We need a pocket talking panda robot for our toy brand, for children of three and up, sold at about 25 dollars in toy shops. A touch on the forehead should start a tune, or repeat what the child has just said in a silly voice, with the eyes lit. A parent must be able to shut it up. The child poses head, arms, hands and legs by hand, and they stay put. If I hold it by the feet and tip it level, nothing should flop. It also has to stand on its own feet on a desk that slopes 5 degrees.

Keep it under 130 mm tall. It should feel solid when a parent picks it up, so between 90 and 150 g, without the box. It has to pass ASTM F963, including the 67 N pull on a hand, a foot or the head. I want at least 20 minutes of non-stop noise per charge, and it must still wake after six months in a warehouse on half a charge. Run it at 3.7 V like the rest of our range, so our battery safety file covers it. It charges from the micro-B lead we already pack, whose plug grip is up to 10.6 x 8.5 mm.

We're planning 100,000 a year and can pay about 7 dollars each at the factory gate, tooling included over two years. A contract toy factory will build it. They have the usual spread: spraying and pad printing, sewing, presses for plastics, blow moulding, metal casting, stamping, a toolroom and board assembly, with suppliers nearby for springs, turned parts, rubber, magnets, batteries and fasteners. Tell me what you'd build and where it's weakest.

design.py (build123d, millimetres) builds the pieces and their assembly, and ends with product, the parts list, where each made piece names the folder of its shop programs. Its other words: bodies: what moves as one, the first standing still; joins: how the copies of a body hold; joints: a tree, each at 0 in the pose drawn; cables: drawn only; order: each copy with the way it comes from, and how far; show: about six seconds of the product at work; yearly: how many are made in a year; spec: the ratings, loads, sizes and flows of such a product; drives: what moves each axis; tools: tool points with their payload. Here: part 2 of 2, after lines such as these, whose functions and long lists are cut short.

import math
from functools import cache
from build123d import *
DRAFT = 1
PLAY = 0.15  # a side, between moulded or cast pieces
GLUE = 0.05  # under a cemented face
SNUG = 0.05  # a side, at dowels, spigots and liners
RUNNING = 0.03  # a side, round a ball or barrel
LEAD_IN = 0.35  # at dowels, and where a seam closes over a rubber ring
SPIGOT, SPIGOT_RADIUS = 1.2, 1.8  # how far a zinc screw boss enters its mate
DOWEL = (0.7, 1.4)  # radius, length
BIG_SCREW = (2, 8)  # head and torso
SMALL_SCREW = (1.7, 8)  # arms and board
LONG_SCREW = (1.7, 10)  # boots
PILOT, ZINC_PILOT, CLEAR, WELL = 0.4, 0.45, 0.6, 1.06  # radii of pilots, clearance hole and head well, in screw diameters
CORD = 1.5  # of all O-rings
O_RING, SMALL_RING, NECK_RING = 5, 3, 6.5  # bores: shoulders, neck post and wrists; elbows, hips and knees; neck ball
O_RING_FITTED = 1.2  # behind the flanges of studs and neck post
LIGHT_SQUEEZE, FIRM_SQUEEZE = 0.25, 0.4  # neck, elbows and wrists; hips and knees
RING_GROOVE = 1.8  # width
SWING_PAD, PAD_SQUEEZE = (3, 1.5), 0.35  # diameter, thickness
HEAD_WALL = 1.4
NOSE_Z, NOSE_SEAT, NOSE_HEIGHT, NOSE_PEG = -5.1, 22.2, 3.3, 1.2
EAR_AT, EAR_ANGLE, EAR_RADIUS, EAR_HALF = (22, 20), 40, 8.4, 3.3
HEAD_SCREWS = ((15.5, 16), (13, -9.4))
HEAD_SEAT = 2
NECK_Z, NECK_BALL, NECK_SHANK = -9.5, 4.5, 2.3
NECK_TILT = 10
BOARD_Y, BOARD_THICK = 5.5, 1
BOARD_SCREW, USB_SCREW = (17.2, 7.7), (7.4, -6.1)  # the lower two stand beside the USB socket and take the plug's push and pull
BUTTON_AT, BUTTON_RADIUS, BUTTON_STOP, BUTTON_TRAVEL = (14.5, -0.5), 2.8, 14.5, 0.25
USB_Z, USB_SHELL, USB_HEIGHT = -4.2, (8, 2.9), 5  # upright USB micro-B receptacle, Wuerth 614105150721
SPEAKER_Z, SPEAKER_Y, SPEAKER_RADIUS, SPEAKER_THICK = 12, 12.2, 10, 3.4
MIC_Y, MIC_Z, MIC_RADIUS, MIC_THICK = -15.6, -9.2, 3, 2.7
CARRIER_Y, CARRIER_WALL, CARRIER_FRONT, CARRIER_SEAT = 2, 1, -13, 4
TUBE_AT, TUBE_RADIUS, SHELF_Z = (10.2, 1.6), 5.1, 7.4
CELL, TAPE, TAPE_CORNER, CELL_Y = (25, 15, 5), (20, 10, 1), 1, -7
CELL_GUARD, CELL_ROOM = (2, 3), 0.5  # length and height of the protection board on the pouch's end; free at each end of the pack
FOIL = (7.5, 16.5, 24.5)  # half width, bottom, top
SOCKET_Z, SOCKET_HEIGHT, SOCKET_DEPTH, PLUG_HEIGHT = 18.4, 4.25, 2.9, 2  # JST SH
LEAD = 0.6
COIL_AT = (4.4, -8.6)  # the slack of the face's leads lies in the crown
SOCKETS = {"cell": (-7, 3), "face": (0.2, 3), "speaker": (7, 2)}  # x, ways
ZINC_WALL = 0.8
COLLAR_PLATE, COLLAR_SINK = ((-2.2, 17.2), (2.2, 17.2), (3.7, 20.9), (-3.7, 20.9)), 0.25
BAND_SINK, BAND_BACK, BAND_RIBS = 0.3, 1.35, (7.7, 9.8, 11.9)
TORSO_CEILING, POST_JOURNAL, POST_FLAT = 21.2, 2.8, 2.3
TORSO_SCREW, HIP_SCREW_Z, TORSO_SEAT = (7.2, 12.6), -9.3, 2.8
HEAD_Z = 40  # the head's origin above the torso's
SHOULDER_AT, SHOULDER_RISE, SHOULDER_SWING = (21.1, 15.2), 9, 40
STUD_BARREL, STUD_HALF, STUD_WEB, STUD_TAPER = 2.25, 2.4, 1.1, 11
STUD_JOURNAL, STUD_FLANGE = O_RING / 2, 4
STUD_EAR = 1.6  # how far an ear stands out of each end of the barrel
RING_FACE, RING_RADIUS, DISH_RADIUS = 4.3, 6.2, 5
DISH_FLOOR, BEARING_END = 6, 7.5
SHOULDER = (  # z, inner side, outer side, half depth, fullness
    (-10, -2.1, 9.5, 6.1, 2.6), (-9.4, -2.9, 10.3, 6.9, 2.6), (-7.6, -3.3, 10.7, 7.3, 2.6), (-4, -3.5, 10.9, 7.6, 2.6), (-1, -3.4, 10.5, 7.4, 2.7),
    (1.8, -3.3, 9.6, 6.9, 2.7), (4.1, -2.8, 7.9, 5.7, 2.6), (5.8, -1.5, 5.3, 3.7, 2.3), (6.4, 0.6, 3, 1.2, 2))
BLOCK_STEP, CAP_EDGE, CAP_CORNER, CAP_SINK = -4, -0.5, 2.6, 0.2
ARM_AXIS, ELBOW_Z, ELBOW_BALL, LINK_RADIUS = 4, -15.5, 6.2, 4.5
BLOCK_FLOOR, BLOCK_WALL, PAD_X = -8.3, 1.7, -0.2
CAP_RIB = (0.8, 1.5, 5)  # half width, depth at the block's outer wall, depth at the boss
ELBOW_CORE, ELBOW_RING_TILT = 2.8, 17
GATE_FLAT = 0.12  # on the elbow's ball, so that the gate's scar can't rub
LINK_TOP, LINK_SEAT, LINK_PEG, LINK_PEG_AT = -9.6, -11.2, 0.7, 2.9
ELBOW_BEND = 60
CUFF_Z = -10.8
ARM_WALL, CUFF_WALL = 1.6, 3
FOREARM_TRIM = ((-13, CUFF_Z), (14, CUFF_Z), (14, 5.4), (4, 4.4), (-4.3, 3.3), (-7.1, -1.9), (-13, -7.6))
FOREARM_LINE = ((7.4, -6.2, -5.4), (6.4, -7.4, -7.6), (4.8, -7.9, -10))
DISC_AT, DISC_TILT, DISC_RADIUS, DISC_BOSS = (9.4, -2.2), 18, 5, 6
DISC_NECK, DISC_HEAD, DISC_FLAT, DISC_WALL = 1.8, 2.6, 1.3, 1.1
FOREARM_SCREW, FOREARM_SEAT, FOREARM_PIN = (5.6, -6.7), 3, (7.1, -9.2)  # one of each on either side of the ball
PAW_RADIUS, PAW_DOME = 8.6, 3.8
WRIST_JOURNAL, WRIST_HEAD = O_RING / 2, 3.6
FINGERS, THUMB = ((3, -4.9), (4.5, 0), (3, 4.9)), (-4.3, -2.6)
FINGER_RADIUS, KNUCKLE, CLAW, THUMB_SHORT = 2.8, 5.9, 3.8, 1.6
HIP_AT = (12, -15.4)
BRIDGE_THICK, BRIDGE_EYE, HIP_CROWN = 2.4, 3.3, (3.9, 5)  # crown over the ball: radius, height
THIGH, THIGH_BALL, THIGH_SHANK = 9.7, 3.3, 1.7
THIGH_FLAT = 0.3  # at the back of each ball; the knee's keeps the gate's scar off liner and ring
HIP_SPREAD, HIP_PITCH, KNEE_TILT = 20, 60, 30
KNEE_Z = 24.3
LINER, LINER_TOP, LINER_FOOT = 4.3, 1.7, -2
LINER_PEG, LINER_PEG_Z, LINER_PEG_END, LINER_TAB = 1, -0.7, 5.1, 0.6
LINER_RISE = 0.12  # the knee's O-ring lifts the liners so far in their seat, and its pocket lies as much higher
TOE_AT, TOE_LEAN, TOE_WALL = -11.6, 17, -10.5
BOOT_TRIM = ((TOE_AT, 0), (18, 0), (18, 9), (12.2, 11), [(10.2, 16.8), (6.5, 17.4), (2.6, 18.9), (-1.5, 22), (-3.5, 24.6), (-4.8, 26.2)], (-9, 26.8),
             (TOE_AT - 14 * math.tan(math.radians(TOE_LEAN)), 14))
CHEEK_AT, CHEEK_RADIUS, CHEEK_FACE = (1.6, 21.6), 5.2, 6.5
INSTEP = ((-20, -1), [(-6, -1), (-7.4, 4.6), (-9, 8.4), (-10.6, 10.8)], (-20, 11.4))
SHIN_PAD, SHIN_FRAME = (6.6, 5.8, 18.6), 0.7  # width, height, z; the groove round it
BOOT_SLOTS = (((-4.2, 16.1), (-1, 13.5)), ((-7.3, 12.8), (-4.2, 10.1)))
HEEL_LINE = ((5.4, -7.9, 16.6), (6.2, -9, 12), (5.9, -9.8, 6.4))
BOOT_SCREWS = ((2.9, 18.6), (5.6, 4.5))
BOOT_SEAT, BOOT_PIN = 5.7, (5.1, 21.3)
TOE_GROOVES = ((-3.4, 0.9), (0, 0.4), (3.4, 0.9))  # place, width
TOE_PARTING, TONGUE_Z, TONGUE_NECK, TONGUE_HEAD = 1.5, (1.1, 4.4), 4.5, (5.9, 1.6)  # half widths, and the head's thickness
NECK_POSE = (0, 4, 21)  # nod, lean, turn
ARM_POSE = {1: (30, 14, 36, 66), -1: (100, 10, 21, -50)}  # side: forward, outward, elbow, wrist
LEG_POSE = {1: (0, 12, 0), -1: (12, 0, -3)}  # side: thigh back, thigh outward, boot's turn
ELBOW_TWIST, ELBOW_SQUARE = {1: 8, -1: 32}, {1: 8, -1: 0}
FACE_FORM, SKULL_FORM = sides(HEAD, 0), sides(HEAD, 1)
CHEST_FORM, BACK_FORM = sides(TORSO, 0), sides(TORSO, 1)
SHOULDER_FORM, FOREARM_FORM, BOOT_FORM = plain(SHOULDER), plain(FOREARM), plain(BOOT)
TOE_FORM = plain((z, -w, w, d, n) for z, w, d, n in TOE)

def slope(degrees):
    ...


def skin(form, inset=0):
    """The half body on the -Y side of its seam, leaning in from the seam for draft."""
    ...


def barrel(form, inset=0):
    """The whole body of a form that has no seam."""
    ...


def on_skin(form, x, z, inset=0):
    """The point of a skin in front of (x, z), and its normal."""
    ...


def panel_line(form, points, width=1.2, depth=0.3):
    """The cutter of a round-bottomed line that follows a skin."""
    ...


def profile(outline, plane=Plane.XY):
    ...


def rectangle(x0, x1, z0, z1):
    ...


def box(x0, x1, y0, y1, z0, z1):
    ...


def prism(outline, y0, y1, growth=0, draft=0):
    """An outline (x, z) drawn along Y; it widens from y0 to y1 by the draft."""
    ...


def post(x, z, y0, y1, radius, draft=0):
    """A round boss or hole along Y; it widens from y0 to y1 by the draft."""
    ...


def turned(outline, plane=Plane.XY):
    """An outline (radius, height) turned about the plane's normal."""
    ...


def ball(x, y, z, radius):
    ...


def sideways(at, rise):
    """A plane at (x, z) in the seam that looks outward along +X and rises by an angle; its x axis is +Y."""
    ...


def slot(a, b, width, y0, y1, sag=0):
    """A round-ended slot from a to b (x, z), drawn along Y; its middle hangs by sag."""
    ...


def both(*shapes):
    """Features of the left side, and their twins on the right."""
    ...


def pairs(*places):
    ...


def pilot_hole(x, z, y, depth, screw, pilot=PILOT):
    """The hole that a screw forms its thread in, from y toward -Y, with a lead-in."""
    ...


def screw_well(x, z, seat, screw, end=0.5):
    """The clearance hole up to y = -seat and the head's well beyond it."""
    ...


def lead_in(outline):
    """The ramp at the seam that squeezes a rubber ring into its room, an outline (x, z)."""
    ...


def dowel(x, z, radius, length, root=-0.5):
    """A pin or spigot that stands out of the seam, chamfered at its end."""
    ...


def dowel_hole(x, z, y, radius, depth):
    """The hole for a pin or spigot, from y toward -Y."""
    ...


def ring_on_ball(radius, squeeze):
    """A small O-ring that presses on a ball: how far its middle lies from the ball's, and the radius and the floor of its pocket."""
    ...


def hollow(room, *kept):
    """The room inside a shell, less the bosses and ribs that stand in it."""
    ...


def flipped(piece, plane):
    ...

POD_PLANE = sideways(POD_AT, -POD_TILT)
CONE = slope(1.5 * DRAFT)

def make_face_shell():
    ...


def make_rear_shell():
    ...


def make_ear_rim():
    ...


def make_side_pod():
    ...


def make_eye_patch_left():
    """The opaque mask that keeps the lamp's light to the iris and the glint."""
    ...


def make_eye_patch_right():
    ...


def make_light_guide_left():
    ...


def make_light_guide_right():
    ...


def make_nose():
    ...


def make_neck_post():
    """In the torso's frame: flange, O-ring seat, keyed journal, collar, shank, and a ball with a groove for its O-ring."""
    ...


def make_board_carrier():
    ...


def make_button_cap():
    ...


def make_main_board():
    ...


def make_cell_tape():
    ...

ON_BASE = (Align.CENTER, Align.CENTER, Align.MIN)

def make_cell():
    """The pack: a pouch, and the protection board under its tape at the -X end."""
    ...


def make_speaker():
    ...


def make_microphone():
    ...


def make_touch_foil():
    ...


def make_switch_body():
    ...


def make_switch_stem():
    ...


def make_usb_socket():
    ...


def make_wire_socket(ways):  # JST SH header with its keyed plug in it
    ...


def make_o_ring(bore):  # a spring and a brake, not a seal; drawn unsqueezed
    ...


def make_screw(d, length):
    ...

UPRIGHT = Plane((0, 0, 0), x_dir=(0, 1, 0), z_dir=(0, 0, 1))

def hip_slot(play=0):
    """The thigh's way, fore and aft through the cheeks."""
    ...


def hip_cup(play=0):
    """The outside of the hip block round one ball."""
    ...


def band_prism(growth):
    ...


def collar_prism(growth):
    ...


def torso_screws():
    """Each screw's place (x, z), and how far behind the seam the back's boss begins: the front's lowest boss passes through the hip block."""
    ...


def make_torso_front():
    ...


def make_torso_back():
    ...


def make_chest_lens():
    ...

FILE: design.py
@cache
def make_chest_band_left():
    with BuildPart() as band:
        add(skin(CHEST_FORM, BAND_SINK))
        add([prism(((x - 2.2, 1), (x - 1, 1), (x + 1.9, 11), (x + 0.7, 11)), -6, -20) & skin(CHEST_FORM, 0) for x in BAND_RIBS])
        add(band_prism(0).cut(box(0, 30, -PLAY, 2, -9, 19)), mode=Mode.INTERSECT)
        add(skin(CHEST_FORM, BAND_BACK - 0.02), mode=Mode.SUBTRACT)
    return band.part


def make_chest_band_right():
    return flipped(make_chest_band_left(), Plane.YZ)


def make_collar_plate():
    with BuildPart() as plate:
        add(collar_prism(0) & skin(CHEST_FORM, COLLAR_SINK - 1.05))
        add(skin(CHEST_FORM, COLLAR_SINK - GLUE), mode=Mode.SUBTRACT)
    return plate.part


# ---- Legs
LEG_RING, LEG_POCKET, LEG_FLOOR = ring_on_ball(THIGH_BALL, FIRM_SQUEEZE)


def ring_pocket(way):
    """The room for the O-ring above (1) or below (-1) a thigh's ball, about the ball's centre."""
    pocket = turned(((0, 0), (LEG_POCKET, 0), (LEG_POCKET, way * (LEG_FLOOR - 0.02)), (0, way * (LEG_FLOOR + 0.04))), UPRIGHT)
    return pocket.fuse(lead_in(rectangle(-LEG_POCKET, LEG_POCKET, *sorted((way * (LEG_RING - CORD / 2), way * LEG_FLOOR)))))


def hip_socket():
    return ring_pocket(1).fuse(ball(0, 0, 0, THIGH_BALL + RUNNING)).moved(Pos(HIP_AT[0], 0, HIP_AT[1]))


def make_hip_block():
    """One of two like halves, in the torso's frame. It lines the zinc cheeks, and its eye sits on the torso's lowest boss."""
    (x, z), r = HIP_AT, BRIDGE_EYE
    side = ((x - 1, z + 2.2), (x - 1, z + 4.6), (r + 1, z + 5.6), (r, HIP_SCREW_Z + r / 2), (r / 2, HIP_SCREW_Z + r))
    with BuildPart() as block:
        add(prism((*side, *((-u, v) for u, v in side[::-1])), 0, -BRIDGE_THICK, draft=-DRAFT))
        add(both(hip_cup() & box(0, 30, -9, 0, -30, 0)))
        add(both(hip_socket()), mode=Mode.SUBTRACT)
        add(both(hip_slot()), mode=Mode.SUBTRACT)
        add(post(0, HIP_SCREW_Z, 1, -4, SPIGOT_RADIUS + PLAY, DRAFT), mode=Mode.SUBTRACT)
    return block.part


def make_thigh_link():
    with BuildPart() as link:
        Cylinder(THIGH_SHANK, THIGH, align=(Align.CENTER, Align.CENTER, Align.MAX))
        with Locations((0, 0, 0), (0, 0, -THIGH)):
            Sphere(THIGH_BALL)
        for z in (0, -THIGH):  # cored from both sides
            add([post(0, z, way * 0.7, way * 4, 1.1, 2 * DRAFT).rotate(Axis.Z, 90) for way in (1, -1)], mode=Mode.SUBTRACT)
        with Locations((0, THIGH_BALL, 0), (0, THIGH_BALL, -THIGH)):
            Box(2 * THIGH_BALL, 2 * THIGH_FLAT, 2 * THIGH_BALL, mode=Mode.SUBTRACT)
    return link.part


def make_knee_liner():
    """One of two like halves. Its flat foot keeps it from turning in the boot, and the tab of each lies in the notch of the other."""
    bore, tab = THIGH_BALL + RUNNING, LINER_TAB
    with BuildPart() as liner:
        add(ball(0, 0, 0, LINER) & prism(rectangle(-6, 6, LINER_FOOT, LINER_TOP), 0, -6, draft=-DRAFT))
        add(dowel(0, LINER_PEG_Z, LINER_PEG, LINER_PEG_END, THIGH_BALL).mirror(Plane.XZ))
        add(ball(0, 0, 0, bore), mode=Mode.SUBTRACT)
        add(box(bore + 0.02, LINER - 0.1, -0.1, tab, -tab, tab))
        add(box(-6, 0, -tab - SNUG, 1, -tab - SNUG, tab + SNUG), mode=Mode.SUBTRACT)
    return liner.part


def knee_pocket():
    mouth = turned(((0, 0.6), (3.2, 0.6), (3.4, 2), (5, 5), (0, 5)), UPRIGHT)
    seat = ball(0, 0, 0, LINER + SNUG) & prism(rectangle(-6, 6, LINER_FOOT - SNUG, 6), 1, -6, draft=-DRAFT)
    peg = dowel_hole(0, LINER_PEG_Z, 0.2 - LINER, LINER_PEG, LINER_PEG_END - LINER + 0.3)
    return seat.fuse(peg, mouth, ring_pocket(-1).moved(Pos(Z=LINER_RISE))).moved(Pos(Z=KNEE_Z))


def tongue_notch():
    return prism(rectangle(TOE_AT - 3, TOE_WALL + 0.5, *TONGUE_Z), -TONGUE_NECK - SNUG, 1, SNUG, DRAFT * 0.6)


def boot_slots():
    return [slot(a, b, 1.8, -3.5, -12) for a, b in BOOT_SLOTS]


def boot_trim(inset):
    return prism(BOOT_TRIM, 0, -12, -inset, -DRAFT * 0.8)


def boot_cheek(inset=0):
    r, face = CHEEK_RADIUS - inset, CHEEK_FACE - inset
    return turned(((0, 0), (r, 0), [(r - 0.1, face - 2.4), (r - 0.5, face - 1.1), (r - 1.8, face - 0.3), (0, face)]), Plane((CHEEK_AT[0], 0, CHEEK_AT[1]), x_dir=(0, 0, -1), z_dir=(0, -1, 0)))


def shin_patch(growth):
    width, height, z = SHIN_PAD
    with BuildSketch(Plane.YZ.offset(-5), mode=Mode.PRIVATE) as patch:
        with Locations((0, z)):
            RectangleRounded(width + 2 * growth, height + 2 * growth, 1.2 + growth)
    return Solid.extrude(patch.sketch.face(), (-8, 0, 0))


def boot_half(*bosses):
    cup = LEG_POCKET + ZINC_WALL
    kept = [*bosses, post(0, KNEE_Z, 1, -12, LINER + 0.7, DRAFT), prism(rectangle(-cup, cup, KNEE_Z - LEG_FLOOR - ZINC_WALL, KNEE_Z), 1, -12, draft=DRAFT),
            prism(rectangle(-20, TOE_WALL, -3, TONGUE_Z[1] + ZINC_WALL), 1, -12, draft=DRAFT)]
    with BuildPart() as half:
        add(skin(BOOT_FORM))
        add(prism(INSTEP, 1, -12, draft=-2 * DRAFT) & skin(BOOT_FORM, -0.4))
        add(shin_patch(SHIN_FRAME).cut(skin(BOOT_FORM, 0.15)), mode=Mode.SUBTRACT)
        add((shin_patch(0) & skin(BOOT_FORM, -0.2)))
        add(boot_trim(0), mode=Mode.INTERSECT)
        add(boot_cheek())
        add(hollow(skin(BOOT_FORM, ZINC_WALL) & boot_trim(ZINC_WALL), *kept), mode=Mode.SUBTRACT)
        add([knee_pocket(), tongue_notch(), *boot_slots()], mode=Mode.SUBTRACT)
        add(panel_line(BOOT_FORM, HEEL_LINE, 0.7, 0.2), mode=Mode.SUBTRACT)
        x, z = BOOT_SCREWS[1]
        add(panel_line(BOOT_FORM, ((x - 0.3, -10, z - 2), (x - 0.5, -10, z - 3), (x - 0.8, -10, z - 4)), 0.7, 0.2), mode=Mode.SUBTRACT)
    return half.part


@cache
def make_boot_outer_left():
    upper, (x, z) = BOOT_SCREWS
    boss = dowel(x, z, SPIGOT_RADIUS, SPIGOT, -12)
    with BuildPart() as half:
        add(boot_half(post(*upper, 1, -12, SPIGOT_RADIUS, DRAFT), boss))
        add([boss & box(-20, 20, 0, 9, 0, 20), dowel(*BOOT_PIN, *DOWEL)])
        add(post(x, z, -6, -12, 1.75).cut(post(x, z, -5, -13, 1.3), skin(BOOT_FORM, 0.25)), mode=Mode.SUBTRACT)
        add([pilot_hole(*place, y, 5.1 + y, LONG_SCREW, ZINC_PILOT) for place, y in zip(BOOT_SCREWS, (0, SPIGOT))], mode=Mode.SUBTRACT)
    return half.part


@cache
def make_boot_inner_right():
    upper, lower = BOOT_SCREWS
    with BuildPart() as half:
        add(boot_half(post(*upper, 1, -12, 2.4, DRAFT), post(*lower, 1, -12, SPIGOT_RADIUS + ZINC_WALL, DRAFT)))
        add([dowel_hole(*lower, 0, SPIGOT_RADIUS, SPIGOT), dowel_hole(*BOOT_PIN, 0, DOWEL[0], DOWEL[1] + 0.3)], mode=Mode.SUBTRACT)
        add([screw_well(x, z, BOOT_SEAT, LONG_SCREW) for x, z in BOOT_SCREWS], mode=Mode.SUBTRACT)
    return half.part


def make_boot_outer_right():
    return flipped(make_boot_outer_left(), Plane.XZ)


def make_boot_inner_left():
    return flipped(make_boot_inner_right(), Plane.XZ)


def make_toe_cap():
    """In the boot's frame; its hammer-head tongue lies behind the boot's front wall."""
    place = Pos(TOE_AT - 0.02, 0, 0) * Rot(Y=-TOE_LEAN) * Rot(Z=-90)
    claws = [box(x - width / 2, x + width / 2, -6, 1, -3, 9).cut(skin(TOE_FORM, 0.3)) for x, width in TOE_GROOVES]
    (half, thick), back = TONGUE_HEAD, TOE_WALL + SNUG + 0.08
    side = ((TOE_AT - 2, TONGUE_NECK), (back, TONGUE_NECK), (back, half), (back + thick / 2, half), (back + thick, half - thick / 2))
    with BuildPart() as cap:
        add(skin(TOE_FORM).cut(*claws).moved(place))
        add(box(-25, 0, -12, 12, -6, 0.1), mode=Mode.SUBTRACT)
        add(box(TOE_AT - TOE_PARTING * slope(TOE_LEAN), 0, -12, 12, -1, TOE_PARTING + 0.2), mode=Mode.SUBTRACT)
        extrude(profile((*side, *((x, -y) for x, y in side[::-1])), Plane.XY.offset(TONGUE_Z[0])), amount=TONGUE_Z[1] - TONGUE_Z[0], dir=(0, 0, 1))
    return cap.part


# ---- Arms
def stud_web(more=0):
    """The outline of the web that tapers from the stud's flange to its barrel."""
    near = STUD_WEB + more
    far = near + (DISH_FLOOR - 0.5) * slope(STUD_TAPER)
    return (0, -near), (0, near), (0.5 - DISH_FLOOR, far), (0.5 - DISH_FLOOR, -far)


def make_shoulder_stud():
    """Along X: inner flange, O-ring seat and journal, outer flange, web, and the barrel that the arm swings on, at the origin.
    The barrel's ears hook behind the block's inner wall, and lie flat on it at the end of the swing."""
    j, outer, inner, rim = STUD_JOURNAL, 0.02 - DISH_FLOOR, -BEARING_END - O_RING_FITTED, DISH_RADIUS - 0.4
    stem = (0, inner - 1.3), (STUD_FLANGE, inner - 1.2), (STUD_FLANGE, inner - 0.05), (j, inner), (j, outer), (rim, outer + 0.07), (rim, outer + 0.95), (0, outer + 1.1)
    ear_end, sector = STUD_HALF + STUD_EAR, ((0, 0), (3, -3 / slope(SHOULDER_SWING)), (3, 3 / slope(SHOULDER_SWING)))
    with BuildPart() as stud:
        revolve(profile(stem, Plane.ZX), Axis.X)
        for way in (1, -1):
            add(prism(stud_web(), 0, way * STUD_HALF, draft=-DRAFT * 0.6))
            add(post(0, 0, 0, way * STUD_HALF, STUD_BARREL, -DRAFT * 0.6))
            add(post(0, 0, 0, way * ear_end, STUD_BARREL, -DRAFT * 0.6) & prism(sector, 0, way * ear_end, draft=-DRAFT * 0.6))
        add([post(x, 0, way * 0.7, way * (ear_end + 1), 0.8, 2 * DRAFT) for x in (0, -7.2) for way in (1, -1)], mode=Mode.SUBTRACT)
    return stud.part


def barrel_seat(half=STUD_HALF):
    return post(0, 0, -half - PLAY, half + PLAY, STUD_BARREL + RUNNING)


PAD_FLOOR = PAD_SQUEEZE - STUD_BARREL - SWING_PAD[1]
POCKET_END = SHOULDER[2][2] - BLOCK_WALL


def make_swing_pad():  # it brakes the barrel; drawn unsqueezed
    with BuildPart() as pad:
        Cylinder(SWING_PAD[0] / 2, SWING_PAD[1], align=ON_BASE)
    return pad.part


def web_room(swing):
    """The room that the stud's web takes at one end of the arm's swing, which it stops."""
    return prism(stud_web(0.05), -STUD_HALF - PLAY, STUD_HALF + PLAY).rotate(Axis.Y, swing)


def cap_zone(play):
    """What the cap takes of the shoulder: all above a line that runs out level and rises beside the inner rim."""
    with BuildSketch(Plane.XZ.offset(-10), mode=Mode.PRIVATE) as zone:
        with Locations((CAP_EDGE + play, 0)):
            Polygon((0, 0), (15, 0), (15, 10), (10 * -slope(DRAFT), 10), align=None)
        fillet(zone.vertices().group_by(Axis.Y)[0].sort_by(Axis.X)[0], CAP_CORNER)
    return Solid.extrude(zone.sketch.face(), (0, -20, 0))


def lengthwise(x0, x1, half, z0, z1, draft):
    """A wall or slot in the arm's middle plane; it widens from z0 to z1 by the draft."""
    more = abs(z1 - z0) * slope(draft)
    with BuildPart() as feature:
        loft([profile(rectangle(x0 - m, x1 + m, -half - m, half + m), Plane.XY.offset(z)) for z, m in ((z0, 0), (z1, more))], ruled=True)
    return feature.solid()


def block_slot():
    return lengthwise(-6, 3, STUD_HALF + PLAY, 0, 8, DRAFT * 0.6)


def block_pocket():
    half = SHOULDER[2][3] - 1.6
    with BuildPart(mode=Mode.PRIVATE) as pocket:
        with BuildSketch(Plane.XY.offset(BLOCK_FLOOR)) as floor:
            Polygon(*rectangle(CAP_EDGE + 0.5, POCKET_END, -half, half), align=None)
            fillet(floor.vertices().group_by(Axis.X)[-1], 4.4)
        extrude(amount=12, taper=-DRAFT * 0.6)
    return pocket.solid().cut(lengthwise(-3, 2.1, 2.2, 0.01, -10, DRAFT * 0.6))


def make_shoulder_block():
    with BuildPart() as block:
        add(barrel(SHOULDER_FORM) & box(-9, 15, -9, 9, BLOCK_STEP, 9))
        add(barrel(SHOULDER_FORM, 0.15) & box(-9, 15, -9, 9, -12, BLOCK_STEP))
        for cutter in (cap_zone(0), block_slot(), block_pocket()):
            add(cutter, mode=Mode.SUBTRACT)
        add([barrel_seat(), web_room(0)], mode=Mode.SUBTRACT)
        with Locations((PAD_X, 0, PAD_FLOOR)):
            Cone(SWING_PAD[0] / 2 + SNUG, SWING_PAD[0] / 2 + PLAY, 3, align=ON_BASE, mode=Mode.SUBTRACT)
        with Locations((ARM_AXIS, 0, LINK_TOP)):
            Cylinder(LINK_RADIUS + 0.1, 2, align=(Align.CENTER, Align.CENTER, Align.MAX), mode=Mode.SUBTRACT)
            Cylinder(CLEAR * SMALL_SCREW[0], 4, mode=Mode.SUBTRACT)
            with GridLocations(1, 2 * LINK_PEG_AT, 1, 2):
                Cylinder(LINK_PEG + PLAY, 4, mode=Mode.SUBTRACT)
    return block.part


def cap_rib():
    """It braces the cap's boss and bears on the block's outer wall, against the thrust of the swing's stop. Its sloping edge leads the cap in."""
    half, short, deep = CAP_RIB
    rib = lengthwise(ARM_AXIS, POCKET_END, half, 0, -deep, -DRAFT * 0.6)
    return rib & prism(((ARM_AXIS, 1), (POCKET_END + 1, 1), (POCKET_END + 1, 1 - short), (POCKET_END + short - deep, -deep), (ARM_AXIS, -deep)), -2, 2)


def make_shoulder_cap():
    """Its boss seats on the block's floor, and its tongue holds the stud's barrel down on the rubber pad."""
    foot = BLOCK_FLOOR
    tongue = lengthwise(-2, 4, STUD_HALF, 0, 8, DRAFT * 0.6).cut(web_room(SHOULDER_SWING))
    dome = barrel(SHOULDER_FORM, CAP_SINK)
    spot, normal = dome.find_intersection_points(Axis((5.6, 0, 12), (0, 0, -1)))[0]
    button = Plane(spot, x_dir=(0, 1, 0), z_dir=normal)
    with BuildPart() as cap:
        add(cap_zone(PLAY).fuse(tongue) & dome)
        add(hollow(barrel(SHOULDER_FORM, 1.4) & box(STUD_BARREL + 0.9, 12, -9, 9, -1, 9), lengthwise(0, 12, 1.9, -2, 7, DRAFT)), mode=Mode.SUBTRACT)
        add(turned(((0, foot), (1.65, foot), (1.75, 0.8), (0, 0.8)), Plane((ARM_AXIS, 0, 0))))
        add(cap_rib())
        add(barrel_seat(STUD_HALF + STUD_EAR), mode=Mode.SUBTRACT)
        add(pilot_hole(0, 0, 0, 6.5, SMALL_SCREW).moved(Pos(ARM_AXIS, 0, foot) * Rot(X=-90)), mode=Mode.SUBTRACT)
        add(turned(((0, 1), [(0, 0.15), (0.7, 0), (1.3, -0.5)], (1.6, -0.55), (2.4, 0), (2.4, 1)), button), mode=Mode.SUBTRACT)
    return cap.part


def link_bore():
    core = turned(((0, 2.8), (ELBOW_CORE - 0.8, 2.8), (ELBOW_CORE, 2), (ELBOW_CORE + 0.15, -7), (0, -7)))
    return screw_well(0, 0, LINK_TOP - LINK_SEAT, SMALL_SCREW).moved(Pos(Z=LINK_TOP - ELBOW_Z) * Rot(X=90)).fuse(core)

def make_elbow_link():
    """Its ball lies at the origin."""
    top = LINK_TOP - ELBOW_Z
    with BuildPart() as link:
        revolve(profile(((0, 0), (LINK_RADIUS + 0.02, 0), (LINK_RADIUS - 0.08, top - 0.2), (LINK_RADIUS - 0.3, top), (0, top)), Plane.XZ))
        add(Solid.make_sphere(ELBOW_BALL) & box(-9, ELBOW_BALL - GATE_FLAT, -9, 9, -9, top - 0.5))
        with Locations((0, 0, top)), GridLocations(1, 2 * LINK_PEG_AT, 1, 2):
            Cone(LINK_PEG, LINK_PEG - 0.05, 1.2, align=ON_BASE)  # keys it to the block, so that the elbow's twist can't undo the screw
        add(link_bore(), mode=Mode.SUBTRACT)
    return link.part


DISC_PLANE = sideways(DISC_AT, DISC_TILT)
WRIST_PLANE = Plane((0, 0, CUFF_Z), x_dir=(0, 1, 0), z_dir=(0, 0, 1))


def elbow_notch():
    """The link's way, from straight to square."""
    r = LINK_RADIUS + 0.3
    upright, level = (Solid.make_cylinder(r, 14, Plane((0, 0, 0), x_dir=(0, 1, 0), z_dir=way)) for way in ((0, 0, 1), (-1, 0, 0)))
    return upright.fuse(level, box(-14, 0, -r, r, 0, 14))


def mushroom(neck, head, wall, play=0):
    """A peg along +Z that passes a wall and ends in a head; with play, the room for it."""
    under, top = wall + 0.03 + PLAY - play, wall + PLAY + 1.1 + play
    return (0, -0.5), (neck, -0.5), (neck, under), (head + play, under + (head - neck) * CONE * (-1 if play else 1)), (head + play, top), (0, top + 0.05 + play / 2)


def wrist_room():
    """The peg's bearing, and the groove in the cuff that squeezes its O-ring."""
    r = WRIST_JOURNAL + CORD - LIGHT_SQUEEZE
    groove = turned(((0, -0.5), (r, -0.5), (r, RING_GROOVE - 0.1), (0, RING_GROOVE)), WRIST_PLANE)
    ramp = lead_in(rectangle(-r, r, CUFF_Z - 1, CUFF_Z + RING_GROOVE - 0.1 - LEAD_IN))
    return turned(mushroom(WRIST_JOURNAL + SNUG, WRIST_HEAD, CUFF_WALL, PLAY), WRIST_PLANE).fuse(groove, ramp)


ELBOW_RING = Rot(X=90 + ELBOW_RING_TILT) * Pos(Z=ring_on_ball(ELBOW_BALL, LIGHT_SQUEEZE)[0])


def elbow_pocket():
    """The room in the front half for the O-ring that presses on the elbow's ball."""
    return post(0, ELBOW_RING.position.Z, -ELBOW_BALL - CORD, -2, SMALL_RING / 2 + CORD, DRAFT) & ball(0, 0, 0, ELBOW_BALL + CORD - LIGHT_SQUEEZE)


def disc_flats(play):
    """What is taken off the disc's peg so that it can't turn."""
    return [box(-3, 3, way * (DISC_FLAT + play + 1) - 1, way * (DISC_FLAT + play + 1) + 1, -play * 4, DISC_WALL + 0.03 + PLAY - play) for way in (1, -1)]


def disc_room():
    room = turned(mushroom(DISC_NECK + PLAY, DISC_HEAD, DISC_WALL, PLAY)).cut(*disc_flats(PLAY))
    return room.moved(DISC_PLANE.location * Rot(Y=180))


def forearm_trim(inset):
    return prism(FOREARM_TRIM, 0, -12, -inset, -DRAFT * 0.8)


def forearm_half(boss):
    disc_boss = turned(((0, -4), (DISC_BOSS + 0.5, -4), (DISC_BOSS, -0.7), (DISC_BOSS - 0.6, -0.15), (0, 0)), DISC_PLANE) & box(0, 20, -9, 0, -12, 9)
    x, z = FOREARM_SCREW
    gusset = prism(((0, -1.2), (x, z - 1.2), (x, z + 1.2), (0, 1.2)), 1, -12, draft=DRAFT * 0.6)  # from the socket to a screw, against a pull on the paw
    kept = [post(0, 0, 1, -12, 4.5, DRAFT), post(0, ELBOW_RING.position.Z, 1, -12, 4, DRAFT), *both(post(x, z, 1, -12, boss, DRAFT), gusset),
            prism(rectangle(-12, 12, CUFF_Z - 1, CUFF_Z + CUFF_WALL + 0.25), 1, -12, draft=DRAFT),
            prism(rectangle(-DISC_WALL - 0.6, 4, -5, 9), 1, -12, draft=DRAFT).moved(Pos(DISC_AT[0], 0, DISC_AT[1]) * Rot(Y=-DISC_TILT))]
    with BuildPart() as half:
        add(skin(FOREARM_FORM).cut(turned(((0, 0), (9, -0.25), (9, 4), (0, 4)), DISC_PLANE).moved(Pos(-0.3, 0, 0))))
        add(post(0, -0.6, -4, -12, 2.1) & skin(FOREARM_FORM, -0.3))
        add(forearm_trim(0), mode=Mode.INTERSECT)
        add(disc_boss)
        add(hollow(skin(FOREARM_FORM, ARM_WALL) & forearm_trim(ARM_WALL), *kept), mode=Mode.SUBTRACT)
        for cutter in (ball(0, 0, 0, ELBOW_BALL + RUNNING), elbow_notch(), wrist_room(), disc_room(), panel_line(FOREARM_FORM, FOREARM_LINE, 0.9, 0.15)):
            add(cutter, mode=Mode.SUBTRACT)
    return half.part


@cache
def make_forearm_front_left():
    with BuildPart() as half:
        add(forearm_half(1.8))
        add(elbow_pocket(), mode=Mode.SUBTRACT)
        add([pilot_hole(x, z, 0, 5.6, SMALL_SCREW) for x, z in pairs(FOREARM_SCREW)], mode=Mode.SUBTRACT)
        add([dowel(x, z, *DOWEL) for x, z in pairs(FOREARM_PIN)])
    return half.part


def forearm_wells():
    return [screw_well(x, z, FOREARM_SEAT, SMALL_SCREW) for x, z in pairs(FOREARM_SCREW)]


@cache
def make_forearm_rear_right():
    with BuildPart() as half:
        add(forearm_half(2.7))
        add([*forearm_wells(), *(dowel_hole(x, z, 0, DOWEL[0], DOWEL[1] + 0.3) for x, z in pairs(FOREARM_PIN))], mode=Mode.SUBTRACT)
    return half.part


def make_forearm_front_right():
    return flipped(make_forearm_front_left(), Plane.XZ)


def make_forearm_rear_left():
    return flipped(make_forearm_rear_right(), Plane.XZ)


def make_forearm_disc():
    """Its face looks along -Z."""
    r = DISC_RADIUS
    with BuildPart() as disc:
        revolve(profile(((0, -1.5), (r - 1.3, -1.45), (r - 0.05, -0.8), (r, -0.1), (0, 0)), Plane.XZ))
        add(turned(mushroom(DISC_NECK, DISC_HEAD, DISC_WALL)).cut(*disc_flats(0)))
        with Locations((0, 0, -2)):
            Box(1, 2 * r + 1, 2, mode=Mode.SUBTRACT)
    return disc.part


def digit(x, y, short):
    r, knuckle = FINGER_RADIUS, -KNUCKLE + short
    claw = [(r - 0.8, knuckle - 0.3), (r - 1, knuckle - 0.45 * CLAW), (r - 1.7, knuckle - 0.87 * CLAW), (0, knuckle - CLAW)]
    return turned(((0, -0.6), (r - 0.1, -0.6), (r - 0.2, knuckle + 0.3), (r - 0.4, knuckle - 0.1), claw), Plane((x, y, 0)))


@cache
def make_paw_left():
    r = PAW_RADIUS
    dome = ((0, 0), (r, -0.15), [(r - 0.03, -0.9), (r - 0.6, -2), (r - 2.4, -3.1), (r / 2.4, -PAW_DOME + 0.15), (0, -PAW_DOME)])
    with BuildPart() as paw:
        revolve(profile(dome, Plane.XZ))
        add(box(-0.9, -0.4, -9, 9, -9, -2).fuse(box(-9, -0.6, 0.5, 1, -9, -2)).cut(turned(dome).moved(Pos(Z=0.25))), mode=Mode.SUBTRACT)
        add([digit(x, y, 0) for x, y in FINGERS] + [digit(*THUMB, THUMB_SHORT)])
        revolve(profile(mushroom(WRIST_JOURNAL, WRIST_HEAD, CUFF_WALL), Plane.XZ))
        revolve(profile(((0, -1.6), (1.3, -1.6), (1.4, CUFF_WALL + 2), (0, CUFF_WALL + 2)), Plane.XZ), mode=Mode.SUBTRACT)
    return paw.part


def make_paw_right():
    return flipped(make_paw_left(), Plane.XZ)


TURNED_ROUND = Rot(Z=180)
FORWARD, REARWARD = Rot(X=90), Rot(X=-90)  # lay a piece's +Z along -Y or +Y
SIDES = {1: "left", -1: "right"}
thigh_turn = {side: Rot(back, -side * out, 0) for side, (back, out, _) in LEG_POSE.items()}
torso_frame = Pos(Z=KNEE_Z - (thigh_turn[1] * Pos(Z=-THIGH)).position.Z - HIP_AT[1])
head_frame = torso_frame * Pos(Z=HEAD_Z + NECK_Z) * Rot(*NECK_POSE) * Pos(Z=-NECK_Z)
thigh_frame = {side: torso_frame * Pos(side * HIP_AT[0], 0, HIP_AT[1]) * thigh_turn[side] for side in SIDES}
boot_frame = {side: Pos((thigh_frame[side] * Pos(Z=-THIGH)).position) * Rot(Z=90 + LEG_POSE[side][2]) * Pos(Z=-KNEE_Z) for side in SIDES}
stud_frame, arm_frame, forearm_frame, paw_frame = {}, {}, {}, {}
for side, (forward, outward, elbow, wrist) in ARM_POSE.items():
    stud_frame[side] = torso_frame * Rot(Z=90 - 90 * side) * Pos(SHOULDER_AT[0], 0, SHOULDER_AT[1]) * Rot(Y=-SHOULDER_RISE) * Rot(X=-side * forward)
    arm_frame[side] = stud_frame[side] * Rot(Y=-outward)
    forearm_frame[side] = arm_frame[side] * Pos(ARM_AXIS, 0, ELBOW_Z) * Rot(Z=side * ELBOW_TWIST[side]) * Rot(Y=elbow)
    paw_frame[side] = forearm_frame[side] * Pos(Z=CUFF_Z) * Rot(Z=side * wrist)


def at(frame, *point):
    return list((frame * Pos(*point)).position) if point else list(frame.position)


def way(frame, *direction):
    return list((frame * Pos(*direction)).position - frame.position)


if __name__ == "__main__":
    ear_rim, side_pod, button_cap, hip_block = make_ear_rim(), make_side_pod(), make_button_cap(), make_hip_block()
    thigh_link, knee_liner, toe_cap = make_thigh_link(), make_knee_liner(), make_toe_cap()
    shoulder_stud, shoulder_block, shoulder_cap = make_shoulder_stud(), make_shoulder_block(), make_shoulder_cap()
    elbow_link, forearm_disc = make_elbow_link(), make_forearm_disc()
    switch_body, switch_stem, three_way = make_switch_body(), make_switch_stem(), make_wire_socket(3)
    big_screw, small_screw, long_screw = make_screw(*BIG_SCREW), make_screw(*SMALL_SCREW), make_screw(*LONG_SCREW)
    o_ring, small_ring, swing_pad = make_o_ring(O_RING), make_o_ring(SMALL_RING), make_swing_pad()
    board_back = BOARD_Y + BOARD_THICK
    sockets = {name: head_frame * Pos(x, BOARD_Y, SOCKET_Z) * FORWARD for name, (x, _) in SOCKETS.items()}
    assembly = Compound(children=[
        torso_frame * make_torso_front(),  # Torso front-1
        torso_frame * TURNED_ROUND * make_torso_back(),  # Torso back-1
        torso_frame * make_chest_lens(),  # Chest lens-1
        torso_frame * make_chest_band_left(),  # Chest band left-1
        torso_frame * make_chest_band_right(),  # Chest band right-1
        torso_frame * make_collar_plate(),  # Collar plate-1
        torso_frame * make_neck_post(),  # Neck post-1
        *[torso_frame * Rot(Z=turn) * hip_block for turn in (0, 180)],  # Hip block
        *[torso_frame * Pos(x, y + TORSO_SEAT, z) * REARWARD * big_screw for x, z, y in torso_screws()],  # Shell screw
        head_frame * make_face_shell(),  # Face shell-1
        head_frame * TURNED_ROUND * make_rear_shell(),  # Rear shell-1
        *[head_frame * Pos(x, HEAD_SEAT, z) * REARWARD * big_screw for x, z in pairs(*HEAD_SCREWS)],  # Shell screw
        *[head_frame * Pos(side * EAR_AT[0], -EAR_HALF, EAR_AT[1]) * FORWARD * Rot(Z=90 - side * (90 - EAR_ANGLE)) * ear_rim for side in SIDES],  # Ear rim
        *[head_frame * Rot(Z=turn) * POD_PLANE.location * Rot(Z=turn) * side_pod for turn in (0, 180)],  # Side pod
        head_frame * make_eye_patch_left(),  # Eye patch left-1
        head_frame * make_eye_patch_right(),  # Eye patch right-1
        head_frame * make_light_guide_left(),  # Light guide left-1
        head_frame * make_light_guide_right(),  # Light guide right-1
        head_frame * Pos(0, -NOSE_SEAT, NOSE_Z) * make_nose(),  # Nose-1
        head_frame * make_touch_foil(),  # Touch foil-1
        head_frame * Pos(0, MIC_Y, MIC_Z) * REARWARD * make_microphone(),  # Microphone-1
        head_frame * Pos(0, SPEAKER_Y, SPEAKER_Z) * FORWARD * make_speaker(),  # Speaker-1
        head_frame * Pos(0, board_back, 0) * FORWARD * make_main_board(),  # Main board-1
        *[head_frame * Pos(x, board_back, z) * REARWARD * switch_body for x, z in pairs(BUTTON_AT)],  # Switch body
        *[head_frame * Pos(x, board_back, z) * REARWARD * switch_stem for x, z in pairs(BUTTON_AT)],  # Switch stem
        *[head_frame * Pos(x, BUTTON_STOP, z) * REARWARD * button_cap for x, z in pairs(BUTTON_AT)],  # Button cap
        head_frame * Pos(0, board_back, USB_Z) * REARWARD * make_usb_socket(),  # USB socket-1
        *[sockets[name] * three_way for name in ("cell", "face")],  # Three-way connector
        sockets["speaker"] * make_wire_socket(2),  # Two-way connector-1
        head_frame * make_board_carrier(),  # Board carrier-1
        head_frame * Pos(0, CELL_Y, SHELF_Z) * make_cell_tape(),  # Cell tape-1
        head_frame * Pos(0, CELL_Y, SHELF_Z + TAPE[2]) * make_cell(),  # Cell-1
        *[head_frame * Pos(x, CARRIER_SEAT, z) * FORWARD * small_screw for x, z in pairs(BOARD_SCREW)],  # Small screw
        *[stud_frame[side] * shoulder_stud for side in SIDES],  # Shoulder stud
        *[arm_frame[side] * shoulder_block for side in SIDES],  # Shoulder block
        *[arm_frame[side] * shoulder_cap for side in SIDES],  # Shoulder cap
        *[arm_frame[side] * Pos(ARM_AXIS, 0, ELBOW_Z) * elbow_link for side in SIDES],  # Elbow link
        *[arm_frame[side] * Pos(ARM_AXIS, 0, LINK_SEAT) * Rot(X=180) * small_screw for side in SIDES],  # Small screw
        forearm_frame[1] * make_forearm_front_left(),  # Forearm front left-1
        forearm_frame[1] * make_forearm_rear_left(),  # Forearm rear left-1
        forearm_frame[-1] * make_forearm_front_right(),  # Forearm front right-1
        forearm_frame[-1] * make_forearm_rear_right(),  # Forearm rear right-1
        *[forearm_frame[side] * DISC_PLANE.location * Rot(Y=180) * forearm_disc for side in SIDES],  # Forearm disc
        *[forearm_frame[side] * Pos(x, side * FOREARM_SEAT, z) * Rot(X=-90 * side) * small_screw for side in SIDES for x, z in pairs(FOREARM_SCREW)],  # Small screw
        *[head_frame * Pos(x, BOARD_Y, z) * FORWARD * small_screw for x, z in pairs(USB_SCREW)],  # Small screw
        paw_frame[1] * make_paw_left(),  # Paw left-1
        paw_frame[-1] * make_paw_right(),  # Paw right-1
        *[thigh_frame[side] * thigh_link for side in SIDES],  # Thigh link
        boot_frame[1] * make_boot_outer_left(),  # Boot outer left-1
        boot_frame[1] * make_boot_inner_left(),  # Boot inner left-1
        boot_frame[-1] * make_boot_outer_right(),  # Boot outer right-1
        boot_frame[-1] * make_boot_inner_right(),  # Boot inner right-1
        *[boot_frame[side] * toe_cap for side in SIDES],  # Toe cap
        *[boot_frame[side] * Pos(Z=KNEE_Z) * Rot(Z=turn) * knee_liner for side in SIDES for turn in (90 - 90 * side, 90 + 90 * side)],  # Knee liner
        *[boot_frame[side] * Pos(x, side * BOOT_SEAT, z) * Rot(X=-90 * side) * long_screw for side in SIDES for x, z in BOOT_SCREWS],  # Long screw
        *[stud_frame[side] * Pos(X=-BEARING_END - O_RING_FITTED / 2) * Rot(Y=90) * o_ring for side in SIDES],  # O-ring
        torso_frame * Pos(Z=TORSO_CEILING - O_RING_FITTED / 2) * o_ring,  # O-ring
        *[paw_frame[side] * Pos(Z=RING_GROOVE / 2 - 0.05) * o_ring for side in SIDES],  # O-ring
        *[forearm_frame[side] * Rot(Z=90 - 90 * side) * ELBOW_RING * small_ring for side in SIDES],  # Small O-ring
        *[torso_frame * Pos(x, 0, z + LEG_RING) * small_ring for x, z in pairs(HIP_AT)],  # Small O-ring
        *[boot_frame[side] * Pos(Z=KNEE_Z + LINER_RISE - LEG_RING) * small_ring for side in SIDES],  # Small O-ring
        torso_frame * Pos(Z=HEAD_Z + NECK_Z) * make_o_ring(NECK_RING),  # Neck O-ring-1
        *[arm_frame[side] * Pos(PAD_X, 0, PAD_FLOOR) * swing_pad for side in SIDES],  # Swing pad
    ])


def made(name, material, finish, **more):
    return {name: {"folder": name.lower().replace(" ", "_"), "material": material, "finish": finish, **more}}


def copies(name, *numbers):
    return [f"{name}-{n}" for n in numbers or (1,)]


WHITE, BLACK, PAINT = "#f2f2ee plastic", "#141416 plastic", "#f4f5f7 paint"
pieces = {}
for name in ("Face shell", "Rear shell", "Board carrier", "Button cap", "Hip block", "Shoulder block", "Forearm front left", "Forearm rear left", "Forearm front right", "Forearm rear right"):
    pieces |= made(name, "ABS", WHITE)
for name in ("Ear rim", "Side pod", "Eye patch left", "Eye patch right", "Nose", "Chest band left", "Chest band right", "Collar plate", "Shoulder cap", "Forearm disc", "Toe cap"):
    pieces |= made(name, "ABS", BLACK)
for name in ("Shoulder stud", "Elbow link", "Knee liner"):
    pieces |= made(name, "acetal (POM)", BLACK)
for name in ("Torso front", "Torso back", "Boot outer left", "Boot inner left", "Boot outer right", "Boot inner right"):
    pieces |= made(name, "zinc", PAINT)
for hand in SIDES.values():
    pieces |= made(f"Paw {hand}", "PVC", "#202022 plastic") | made(f"Light guide {hand}", "PS", "#c5d2dc plastic")
pieces |= made("Neck post", "acetal (POM)", WHITE) | made("Thigh link", "PA6-GF30", BLACK) | made("Chest lens", "PS", "#e0101c plastic")
pieces |= made("Main board", "FR4", "green") | made("Cell tape", "foam", "black foam") | made("Swing pad", "rubber NBR", "black rubber")
SWITCH = "tact switch 6 x 6 x 13, 12 V 50 mA"
pieces |= {
    "Shell screw": {"bought": "TAPPING %gx%g" % BIG_SCREW},
    "Small screw": {"bought": "TAPPING %gx%g" % SMALL_SCREW},
    "Long screw": {"bought": "TAPPING %gx%g" % LONG_SCREW, "finish": "blackened steel"},
    "O-ring": {"bought": f"ORING {O_RING}x{CORD}"},
    "Small O-ring": {"bought": f"ORING {SMALL_RING}x{CORD}"},
    "Neck O-ring": {"bought": f"ORING {NECK_RING}x{CORD}"},
    "Cell": {"bought": "lithium-polymer cell 501525, 3.7 V 150 mAh, with protection circuit and thermistor", "finish": "aluminium", "grams": 3.8},
    "Speaker": {"bought": "film-cone speaker 20 mm, 8 ohm 0.5 W", "finish": "black plastic", "grams": 2},
    "Microphone": {"bought": "electret microphone capsule 6 x 2.7, 2 V 0.5 mA", "finish": "aluminium", "grams": 0.2},
    "Touch foil": {"bought": "self-adhesive copper foil pad 15 x 12", "finish": "copper", "material": "copper", "grams": 0.1},
    "Switch body": {"bought": SWITCH, "finish": "black plastic", "grams": 0.25},
    "Switch stem": {"bought": SWITCH, "finish": "black plastic", "grams": 0.1},
    "USB socket": {"bought": "USB micro-B socket, vertical, 5 V 1 A", "finish": "stainless steel", "grams": 0.3},
    "Three-way connector": {"bought": "JST SH connector, 3 ways, header and keyed plug, 1 A", "finish": "white plastic", "grams": 0.1},
    "Two-way connector": {"bought": "JST SH connector, 2 ways, header and keyed plug, 1 A", "finish": "white plastic", "grams": 0.1},
}

FACE_PARTS = ["Ear rim-1", "Ear rim-2", "Nose-1", "Eye patch left-1", "Eye patch right-1", "Touch foil-1", "Microphone-1"]
GUIDES = ["Light guide left-1", "Light guide right-1"]
BOARD_PARTS = [*copies("Switch body", 1, 2), "USB socket-1", *copies("Three-way connector", 1, 2), "Two-way connector-1"]
CHEST_TRIM = ["Chest band left-1", "Chest band right-1", "Collar plate-1"]
bodies = {
    "torso": ["Torso front-1", "Torso back-1", "Chest lens-1", *CHEST_TRIM, "Neck post-1", "O-ring-3", "Neck O-ring-1", *copies("Hip block", 1, 2),
              *copies("Small O-ring", 3, 4), *copies("Shell screw", 1, 2, 3)],
    "head": ["Face shell-1", "Rear shell-1", *FACE_PARTS, *GUIDES, *copies("Side pod", 1, 2), "Speaker-1", "Main board-1", *BOARD_PARTS, "Board carrier-1",
             "Cell tape-1", "Cell-1", *copies("Small screw", 1, 2, 9, 10), *copies("Shell screw", 4, 5, 6, 7)],
}
joins = [[part, "Face shell-1", "glue"] for part in FACE_PARTS]
joins += [[part, "Main board-1", "solder"] for part in BOARD_PARTS]  # of each connector only the header is soldered, and its plug pulls out
joins += [[part, "Torso front-1", "glue"] for part in (*CHEST_TRIM, "Chest lens-1")]
joins += [["Speaker-1", "Rear shell-1", "glue"], ["Cell tape-1", "Board carrier-1", "glue"], ["Cell-1", "Cell tape-1", "glue"]]
joins += [[f"Light guide {hand}-1", f"Eye patch {hand}-1", "glue"] for hand in SIDES.values()]


def span(low, high, drawn):
    return [round(low - drawn, 1), round(high - drawn, 1)]


ALL_ROUND = [-180, 180]
nod, lean, turn = NECK_POSE
joints = [{"name": "neck", "type": "ball", "on": "torso", "moves": "head", "at": at(head_frame, 0, 0, NECK_Z), "axis": [0, 0, 1],
           "range": {"turn": ALL_ROUND, "tilt": span(-NECK_TILT, NECK_TILT, lean), "lean": span(-NECK_TILT, NECK_TILT, -nod)}, "holds_by": ["Neck O-ring-1", "Face shell-1"]}]
order = []
for n, (name, (x, z)) in enumerate(zip(("power button", "mode button"), pairs(BUTTON_AT)), 1):
    bodies[name] = [f"Button cap-{n}", f"Switch stem-{n}"]  # the cap lies captive on the stem, with its free play
    joints.append({"name": name, "type": "slide", "on": "head", "moves": name, "at": at(head_frame, x, BUTTON_STOP, z), "axis": way(head_frame, 0, -1, 0), "range": [0, BUTTON_TRAVEL]})


def put(what, frame=None, direction=None, travel=25):
    step = {"put": [what] if isinstance(what, str) else what}
    return step | ({"from": way(frame, *direction), "travel": travel} if frame else {})


AHEAD, BEHIND, ABOVE, BELOW = (0, -1, 0), (0, 1, 0), (0, 0, 1), (0, 0, -1)
elbows_square = {f"{hand} elbow.turn": side * (ELBOW_SQUARE[side] - ELBOW_TWIST[side]) for side, hand in SIDES.items()}
astride = {f"{hand} hip.tilt": -side * (HIP_SPREAD - LEG_POSE[side][1]) for side, hand in SIDES.items()}
for n, (side, hand) in enumerate(SIDES.items(), 1):
    forward, outward, elbow, wrist = ARM_POSE[side]
    back, out, _ = LEG_POSE[side]
    stud, arm, fore, boot = stud_frame[side], arm_frame[side], forearm_frame[side], boot_frame[side]
    front_half, rear_half, outer, inner = (f"{piece} {hand}-1" for piece in ("Forearm front", "Forearm rear", "Boot outer", "Boot inner"))
    liners, boot_screws = copies("Knee liner", 2 * n - 1, 2 * n), copies("Long screw", 2 * n - 1, 2 * n)
    forearm_screws, wrist_ring = copies("Small screw", 2 * n + 3, 2 * n + 4), f"O-ring-{n + 3}"
    elbow_ring, hip_ring, knee_ring = copies("Small O-ring", n, n + 2, n + 4)
    bodies |= {
        f"{hand} stud": [f"Shoulder stud-{n}", f"O-ring-{n}"],
        f"{hand} upper arm": [f"Shoulder block-{n}", f"Shoulder cap-{n}", f"Swing pad-{n}", f"Elbow link-{n}", f"Small screw-{n + 2}"],
        f"{hand} forearm": [front_half, rear_half, f"Forearm disc-{n}", elbow_ring, *forearm_screws],
        f"{hand} paw": [f"Paw {hand}-1", wrist_ring],
        f"{hand} thigh": [f"Thigh link-{n}"],
        f"{hand} boot": [outer, inner, f"Toe cap-{n}", *liners, knee_ring, *boot_screws],
    }
    square = {name: angle for name, angle in elbows_square.items() if hand in name}
    swung_out, straight = {f"{hand} swing": SHOULDER_SWING - outward}, square | {f"{hand} elbow.tilt": -side * elbow}
    arm_out = swung_out | straight | {"neck.turn": -turn, "neck.tilt": -lean}
    joints += [
        {"name": f"{hand} shoulder", "type": "hinge", "on": "torso", "moves": f"{hand} stud", "at": at(stud), "axis": way(stud, -side, 0, 0),
         "after": arm_out, "holds_by": [f"O-ring-{n}", "Torso back-1"]},
        {"name": f"{hand} swing", "type": "hinge", "on": f"{hand} stud", "moves": f"{hand} upper arm", "at": at(stud), "axis": way(stud, 0, -1, 0),
         "range": span(0, SHOULDER_SWING, outward), "after": straight | {f"{hand} shoulder": 90 - forward}, "holds_by": [f"Swing pad-{n}", f"Shoulder stud-{n}"]},
        {"name": f"{hand} elbow", "type": "ball", "on": f"{hand} upper arm", "moves": f"{hand} forearm", "at": at(fore), "axis": way(arm, 0, 0, 1),
         "range": {"tilt": sorted(side * v for v in span(0, ELBOW_BEND, elbow)), "lean": [-4, 4], "turn": ALL_ROUND}, "after": swung_out | square,
         "holds_by": [elbow_ring, f"Elbow link-{n}"]},
        {"name": f"{hand} wrist", "type": "hinge", "on": f"{hand} forearm", "moves": f"{hand} paw", "at": at(paw_frame[side]), "axis": way(fore, 0, 0, side),
         "holds_by": [wrist_ring, rear_half]},
        {"name": f"{hand} hip", "type": "ball", "on": "torso", "moves": f"{hand} thigh", "at": at(thigh_frame[side]), "axis": [0, 0, 1], "lifted": True,
         "range": {"tilt": sorted(-side * v for v in span(0, HIP_SPREAD, out)), "lean": span(-HIP_PITCH, HIP_PITCH, -back),
                   "turn": [-10, 10]},  # about its own slanted axis the thigh spins all round
         "after": {name: angle for name, angle in astride.items() if hand not in name}, "holds_by": [hip_ring, f"Thigh link-{n}"]},
        {"name": f"{hand} knee", "type": "ball", "on": f"{hand} thigh", "moves": f"{hand} boot", "at": at(boot, 0, 0, KNEE_Z), "axis": [0, 0, 1], "lifted": True,
         "range": {"tilt": span(-KNEE_TILT, KNEE_TILT, side * out), "lean": span(-KNEE_TILT, KNEE_TILT, back), "turn": ALL_ROUND}, "after": astride,
         "holds_by": [knee_ring, f"Thigh link-{n}"]},
    ]
    rear = inside = (0, side, 0)
    order += [
        {"group": f"{hand} stud", "steps": [put(f"Shoulder stud-{n}"), put(f"O-ring-{n}", stud, (-1, 0, 0))]},  # the ring is stretched over the flange
        {"group": f"{hand} paw", "steps": [put(f"Paw {hand}-1"), put(wrist_ring, fore, ABOVE)]},  # likewise over the peg's head
        {"group": f"{hand} upper arm", "steps": [put(f"Shoulder block-{n}"), put(f"Swing pad-{n}", arm, ABOVE), put(f"@{hand} stud", arm, ABOVE), put(f"Shoulder cap-{n}", arm, ABOVE),
                                                 put(f"Elbow link-{n}", arm, BELOW), put(f"Small screw-{n + 2}", arm, BELOW)]},
        {"group": f"{hand} arm", "steps": [put(front_half), put([elbow_ring, f"Forearm disc-{n}"], fore, rear), put(f"@{hand} paw", fore, rear), put(f"@{hand} upper arm", fore, rear),
                                           put(rear_half, fore, rear), put(forearm_screws, fore, rear)]},
        {"group": f"{hand} leg", "steps": [put(outer), put([liners[0], knee_ring, f"Toe cap-{n}"], boot, inside), put(f"Thigh link-{n}", boot, inside), put(liners[1], boot, inside),
                                           put(inner, boot, inside), put(boot_screws, boot, inside)]},
    ]
order += [
    {"group": "board", "steps": [put("Main board-1"), put([*BOARD_PARTS[:3], *copies("Switch stem", 1, 2)], head_frame, BEHIND), put(BOARD_PARTS[3:], head_frame, AHEAD)]},
    {"group": "carrier", "steps": [put("Board carrier-1"), put("Cell tape-1", head_frame, ABOVE), put("Cell-1", head_frame, ABOVE)]},
    {"group": "face", "steps": [put("Face shell-1"), put(FACE_PARTS[:3], head_frame, AHEAD), put(FACE_PARTS[3:], head_frame, BEHIND, 30), put(GUIDES, head_frame, BEHIND, 30)]},
    {"group": "neck", "steps": [put("Neck post-1"), put("O-ring-3", torso_frame, BELOW), put("Neck O-ring-1", torso_frame, ABOVE)]},
    {"group": "head", "steps": [put("Rear shell-1"), put(["Speaker-1", *copies("Button cap", 1, 2)], head_frame, AHEAD, 30), put("@board", head_frame, AHEAD, 30),
                                put(copies("Small screw", 9, 10), head_frame, AHEAD), put("@carrier", head_frame, AHEAD), put(copies("Small screw", 1, 2), head_frame, AHEAD),
                                put(copies("Side pod", 1, 2), head_frame, AHEAD), put("@neck", head_frame, AHEAD),
                                put("@face", head_frame, AHEAD, 45),  # its leads are plugged in while it stands this far off
                                put(copies("Shell screw", 4, 5, 6, 7), head_frame, BEHIND, 30)]},
    # The torso's front lies face down in a nest that also bears the head and the limbs until the back is on.
    put("Torso front-1"), put(CHEST_TRIM, torso_frame, AHEAD), put(["Chest lens-1", "Hip block-1"], torso_frame, BEHIND),
    put(copies("Small O-ring", 3, 4), torso_frame, BEHIND), *(put(f"@{hand} leg", torso_frame, BEHIND, 60) for hand in SIDES.values()), put("Hip block-2", torso_frame, BEHIND),
    *(put(f"@{group}", torso_frame, BEHIND, 60) for group in ("left arm", "right arm", "head")),
    put("Torso back-1", torso_frame, BEHIND, 40), put(copies("Shell screw", 1, 2, 3), torso_frame, BEHIND),
]


def wire(colour, socket, pin, *path):
    """A 30 AWG lead from its part, by points and directions in the head's frame, into one way of a connector."""
    x, ways = SOCKETS[socket]
    plug = ((x + pin - (ways + 1) / 2, BOARD_Y - SOCKET_HEIGHT - PLUG_HEIGHT, SOCKET_Z), BEHIND)
    return {"d": LEAD, "finish": f"{colour} plastic", "through": [["head", at(head_frame, *point), way(head_frame, *Vector(heading).normalized())] for point, heading in (*path, plug)]}


def coil(x, start, turns):
    """Turns of slack, clockwise from above, that begin at x and a height and end in line with the plug."""
    radius, quarters = COIL_AT[0] - x, 4 * turns
    spots = [(math.cos(k * math.pi / 2), math.sin(k * math.pi / 2), start + (SOCKET_Z - start) * k / quarters) for k in range(quarters + 1)]
    return [((COIL_AT[0] - radius * c, COIL_AT[1] + radius * s, z), (s, c, 0)) for c, s, z in spots]


cell_top, cell_front = SHELF_Z + TAPE[2] + CELL[2], CELL_Y - CELL[1] / 2
guard_x, guard_top = -CELL[0] / 2, SHELF_Z + TAPE[2] + CELL_GUARD[1]
cell_x, face_x, speaker_x = (x for x, _ in SOCKETS.values())
foil_point, foil_normal = on_skin(FACE_FORM, face_x + 1, sum(FOIL[1:]) / 2, HEAD_WALL + 0.14)
# Rails: VBUS, 5 V and 75 mA from the USB socket to the charger. VBAT, 3.7 V and 0.4 A at the peak, from the protected cell through a resettable
# fuse, feeds the speaker's transistor bridge and both regulators. +3V3, 50 mA, feeds the controller, the flash and, through a transistor, both eye
# lamps. +2V8, 1 mA, which the controller switches, feeds the touch detector and, through a filter, the microphone and its stage. There is no motor.
# Leads: cell plus, minus and thermistor to BT1; microphone plus and minus and the touch foil to J2; the speaker to LS1.
# Both buttons sit on the board and go to inputs of the controller. The power button shuts off lamps, bridge and +2V8, and puts
# the controller in standby, from which only that button wakes it: about 10 uA in all. The toy is shipped so.
cables = [wire(colour, "cell", pin, ((guard_x, y, guard_top), ABOVE), ((guard_x, y, cell_top + 1), ABOVE), ((guard_x + 2.2, y, SOCKET_Z - 0.6), (1, 0, 0.6)), ((x, y + 2.6, SOCKET_Z), BEHIND))
          for pin, colour, x, y in ((1, "red", cell_x - 1, CELL_Y), (2, "black", cell_x, CELL_Y - 1), (3, "yellow", cell_x + 1, CELL_Y - 2))]
cables += [wire(colour, "face", pin, ((x, MIC_Y + MIC_THICK, MIC_Z + 1), BEHIND), ((x, MIC_Y + MIC_THICK + 2.6, MIC_Z + 3.8), ABOVE), ((x, cell_front - 1.6, SHELF_Z - 2), ABOVE),
                ((x, cell_front - 1.6, cell_top - 1.4), ABOVE), ((x, cell_front + 1, cell_top + 1.2), BEHIND), *coil(x, cell_top + 1.2, 2))
           for pin, colour, x in ((1, "red", face_x - 1), (2, "black", face_x))]
cables += [wire("white", "face", 3, (foil_point, -foil_normal), *coil(face_x + 1, SOCKET_Z + 3, 3))]
cables += [wire(colour, "speaker", pin, ((x, SPEAKER_Y - 1.8, SPEAKER_Z + 5.4), (0, -1, 0.4)), ((x, BOARD_Y - 1, SOCKET_Z + 5.6), AHEAD), ((x, -3.8, SOCKET_Z + 2.8), BELOW))
           for pin, colour, x in ((1, "black", speaker_x - 0.5), (2, "red", speaker_x + 0.5))]

poses = [
    (0.25, {"power button": BUTTON_TRAVEL}),
    (0.4, {"power button": 0} | elbows_square),
    (1.2, {"neck.turn": -50, "right swing": 25, "left swing": 22, "left shoulder": 55, "right elbow.tilt": 15, "mode button": BUTTON_TRAVEL}),
    (1.2, {"neck.tilt": -8, "right elbow.tilt": -30, "left elbow.tilt": -30, "right wrist": 120, "left wrist": -120, "mode button": 0, "right hip.lean": 38, "right knee.lean": -30}),
    (1.5, {"neck.turn": 0, "neck.lean": 6, "right shoulder": -80, "right elbow.tilt": 15, "left elbow.tilt": 15, "right hip.lean": 0, "right knee.lean": 0,
           "left hip.lean": 28, "left knee.lean": -20, "left knee.turn": 15}),
]

poses += [(1.2, {name: 0 for _, pose in poses for name in pose if name not in elbows_square}), (0.3, dict.fromkeys(elbows_square, 0))]
show = [{"move": pose, "seconds": seconds, "light": n > 0} for n, (seconds, pose) in enumerate(poses)]

PULL = 67  # newtons on a paw, a boot or the head: the tension test of ASTM F963
pulled = [("Paw left-1", paw_frame[1], stud_frame[1]), ("Boot outer right-1", boot_frame[-1], thigh_frame[-1]), ("Face shell-1", head_frame, torso_frame)]

product = {
    "name": "Talking panda robot",
    "yearly": 100000,
    "pieces": pieces,
    "bodies": bodies,
    "joins": joins,
    "joints": joints,
    "drives": [],  # every joint is posed by hand
    "tools": [{"on": f"Paw {hand}-1", "at": at(paw_frame[side], *FINGERS[1], -KNUCKLE - CLAW), "payload_kg": 0} for side, hand in SIDES.items()],  # the paws can't grip
    "cables": cables,
    "order": order,
    "show": show,
    "spec": {
        "size": [None, None, 118],
        "volts": 3.7,
        "grams": 110,
        "loads": [{"on": part, "newtons": PULL, "at": at(end), "way": list((end.position - root.position).normalized())} for part, end, root in pulled],
    },
}
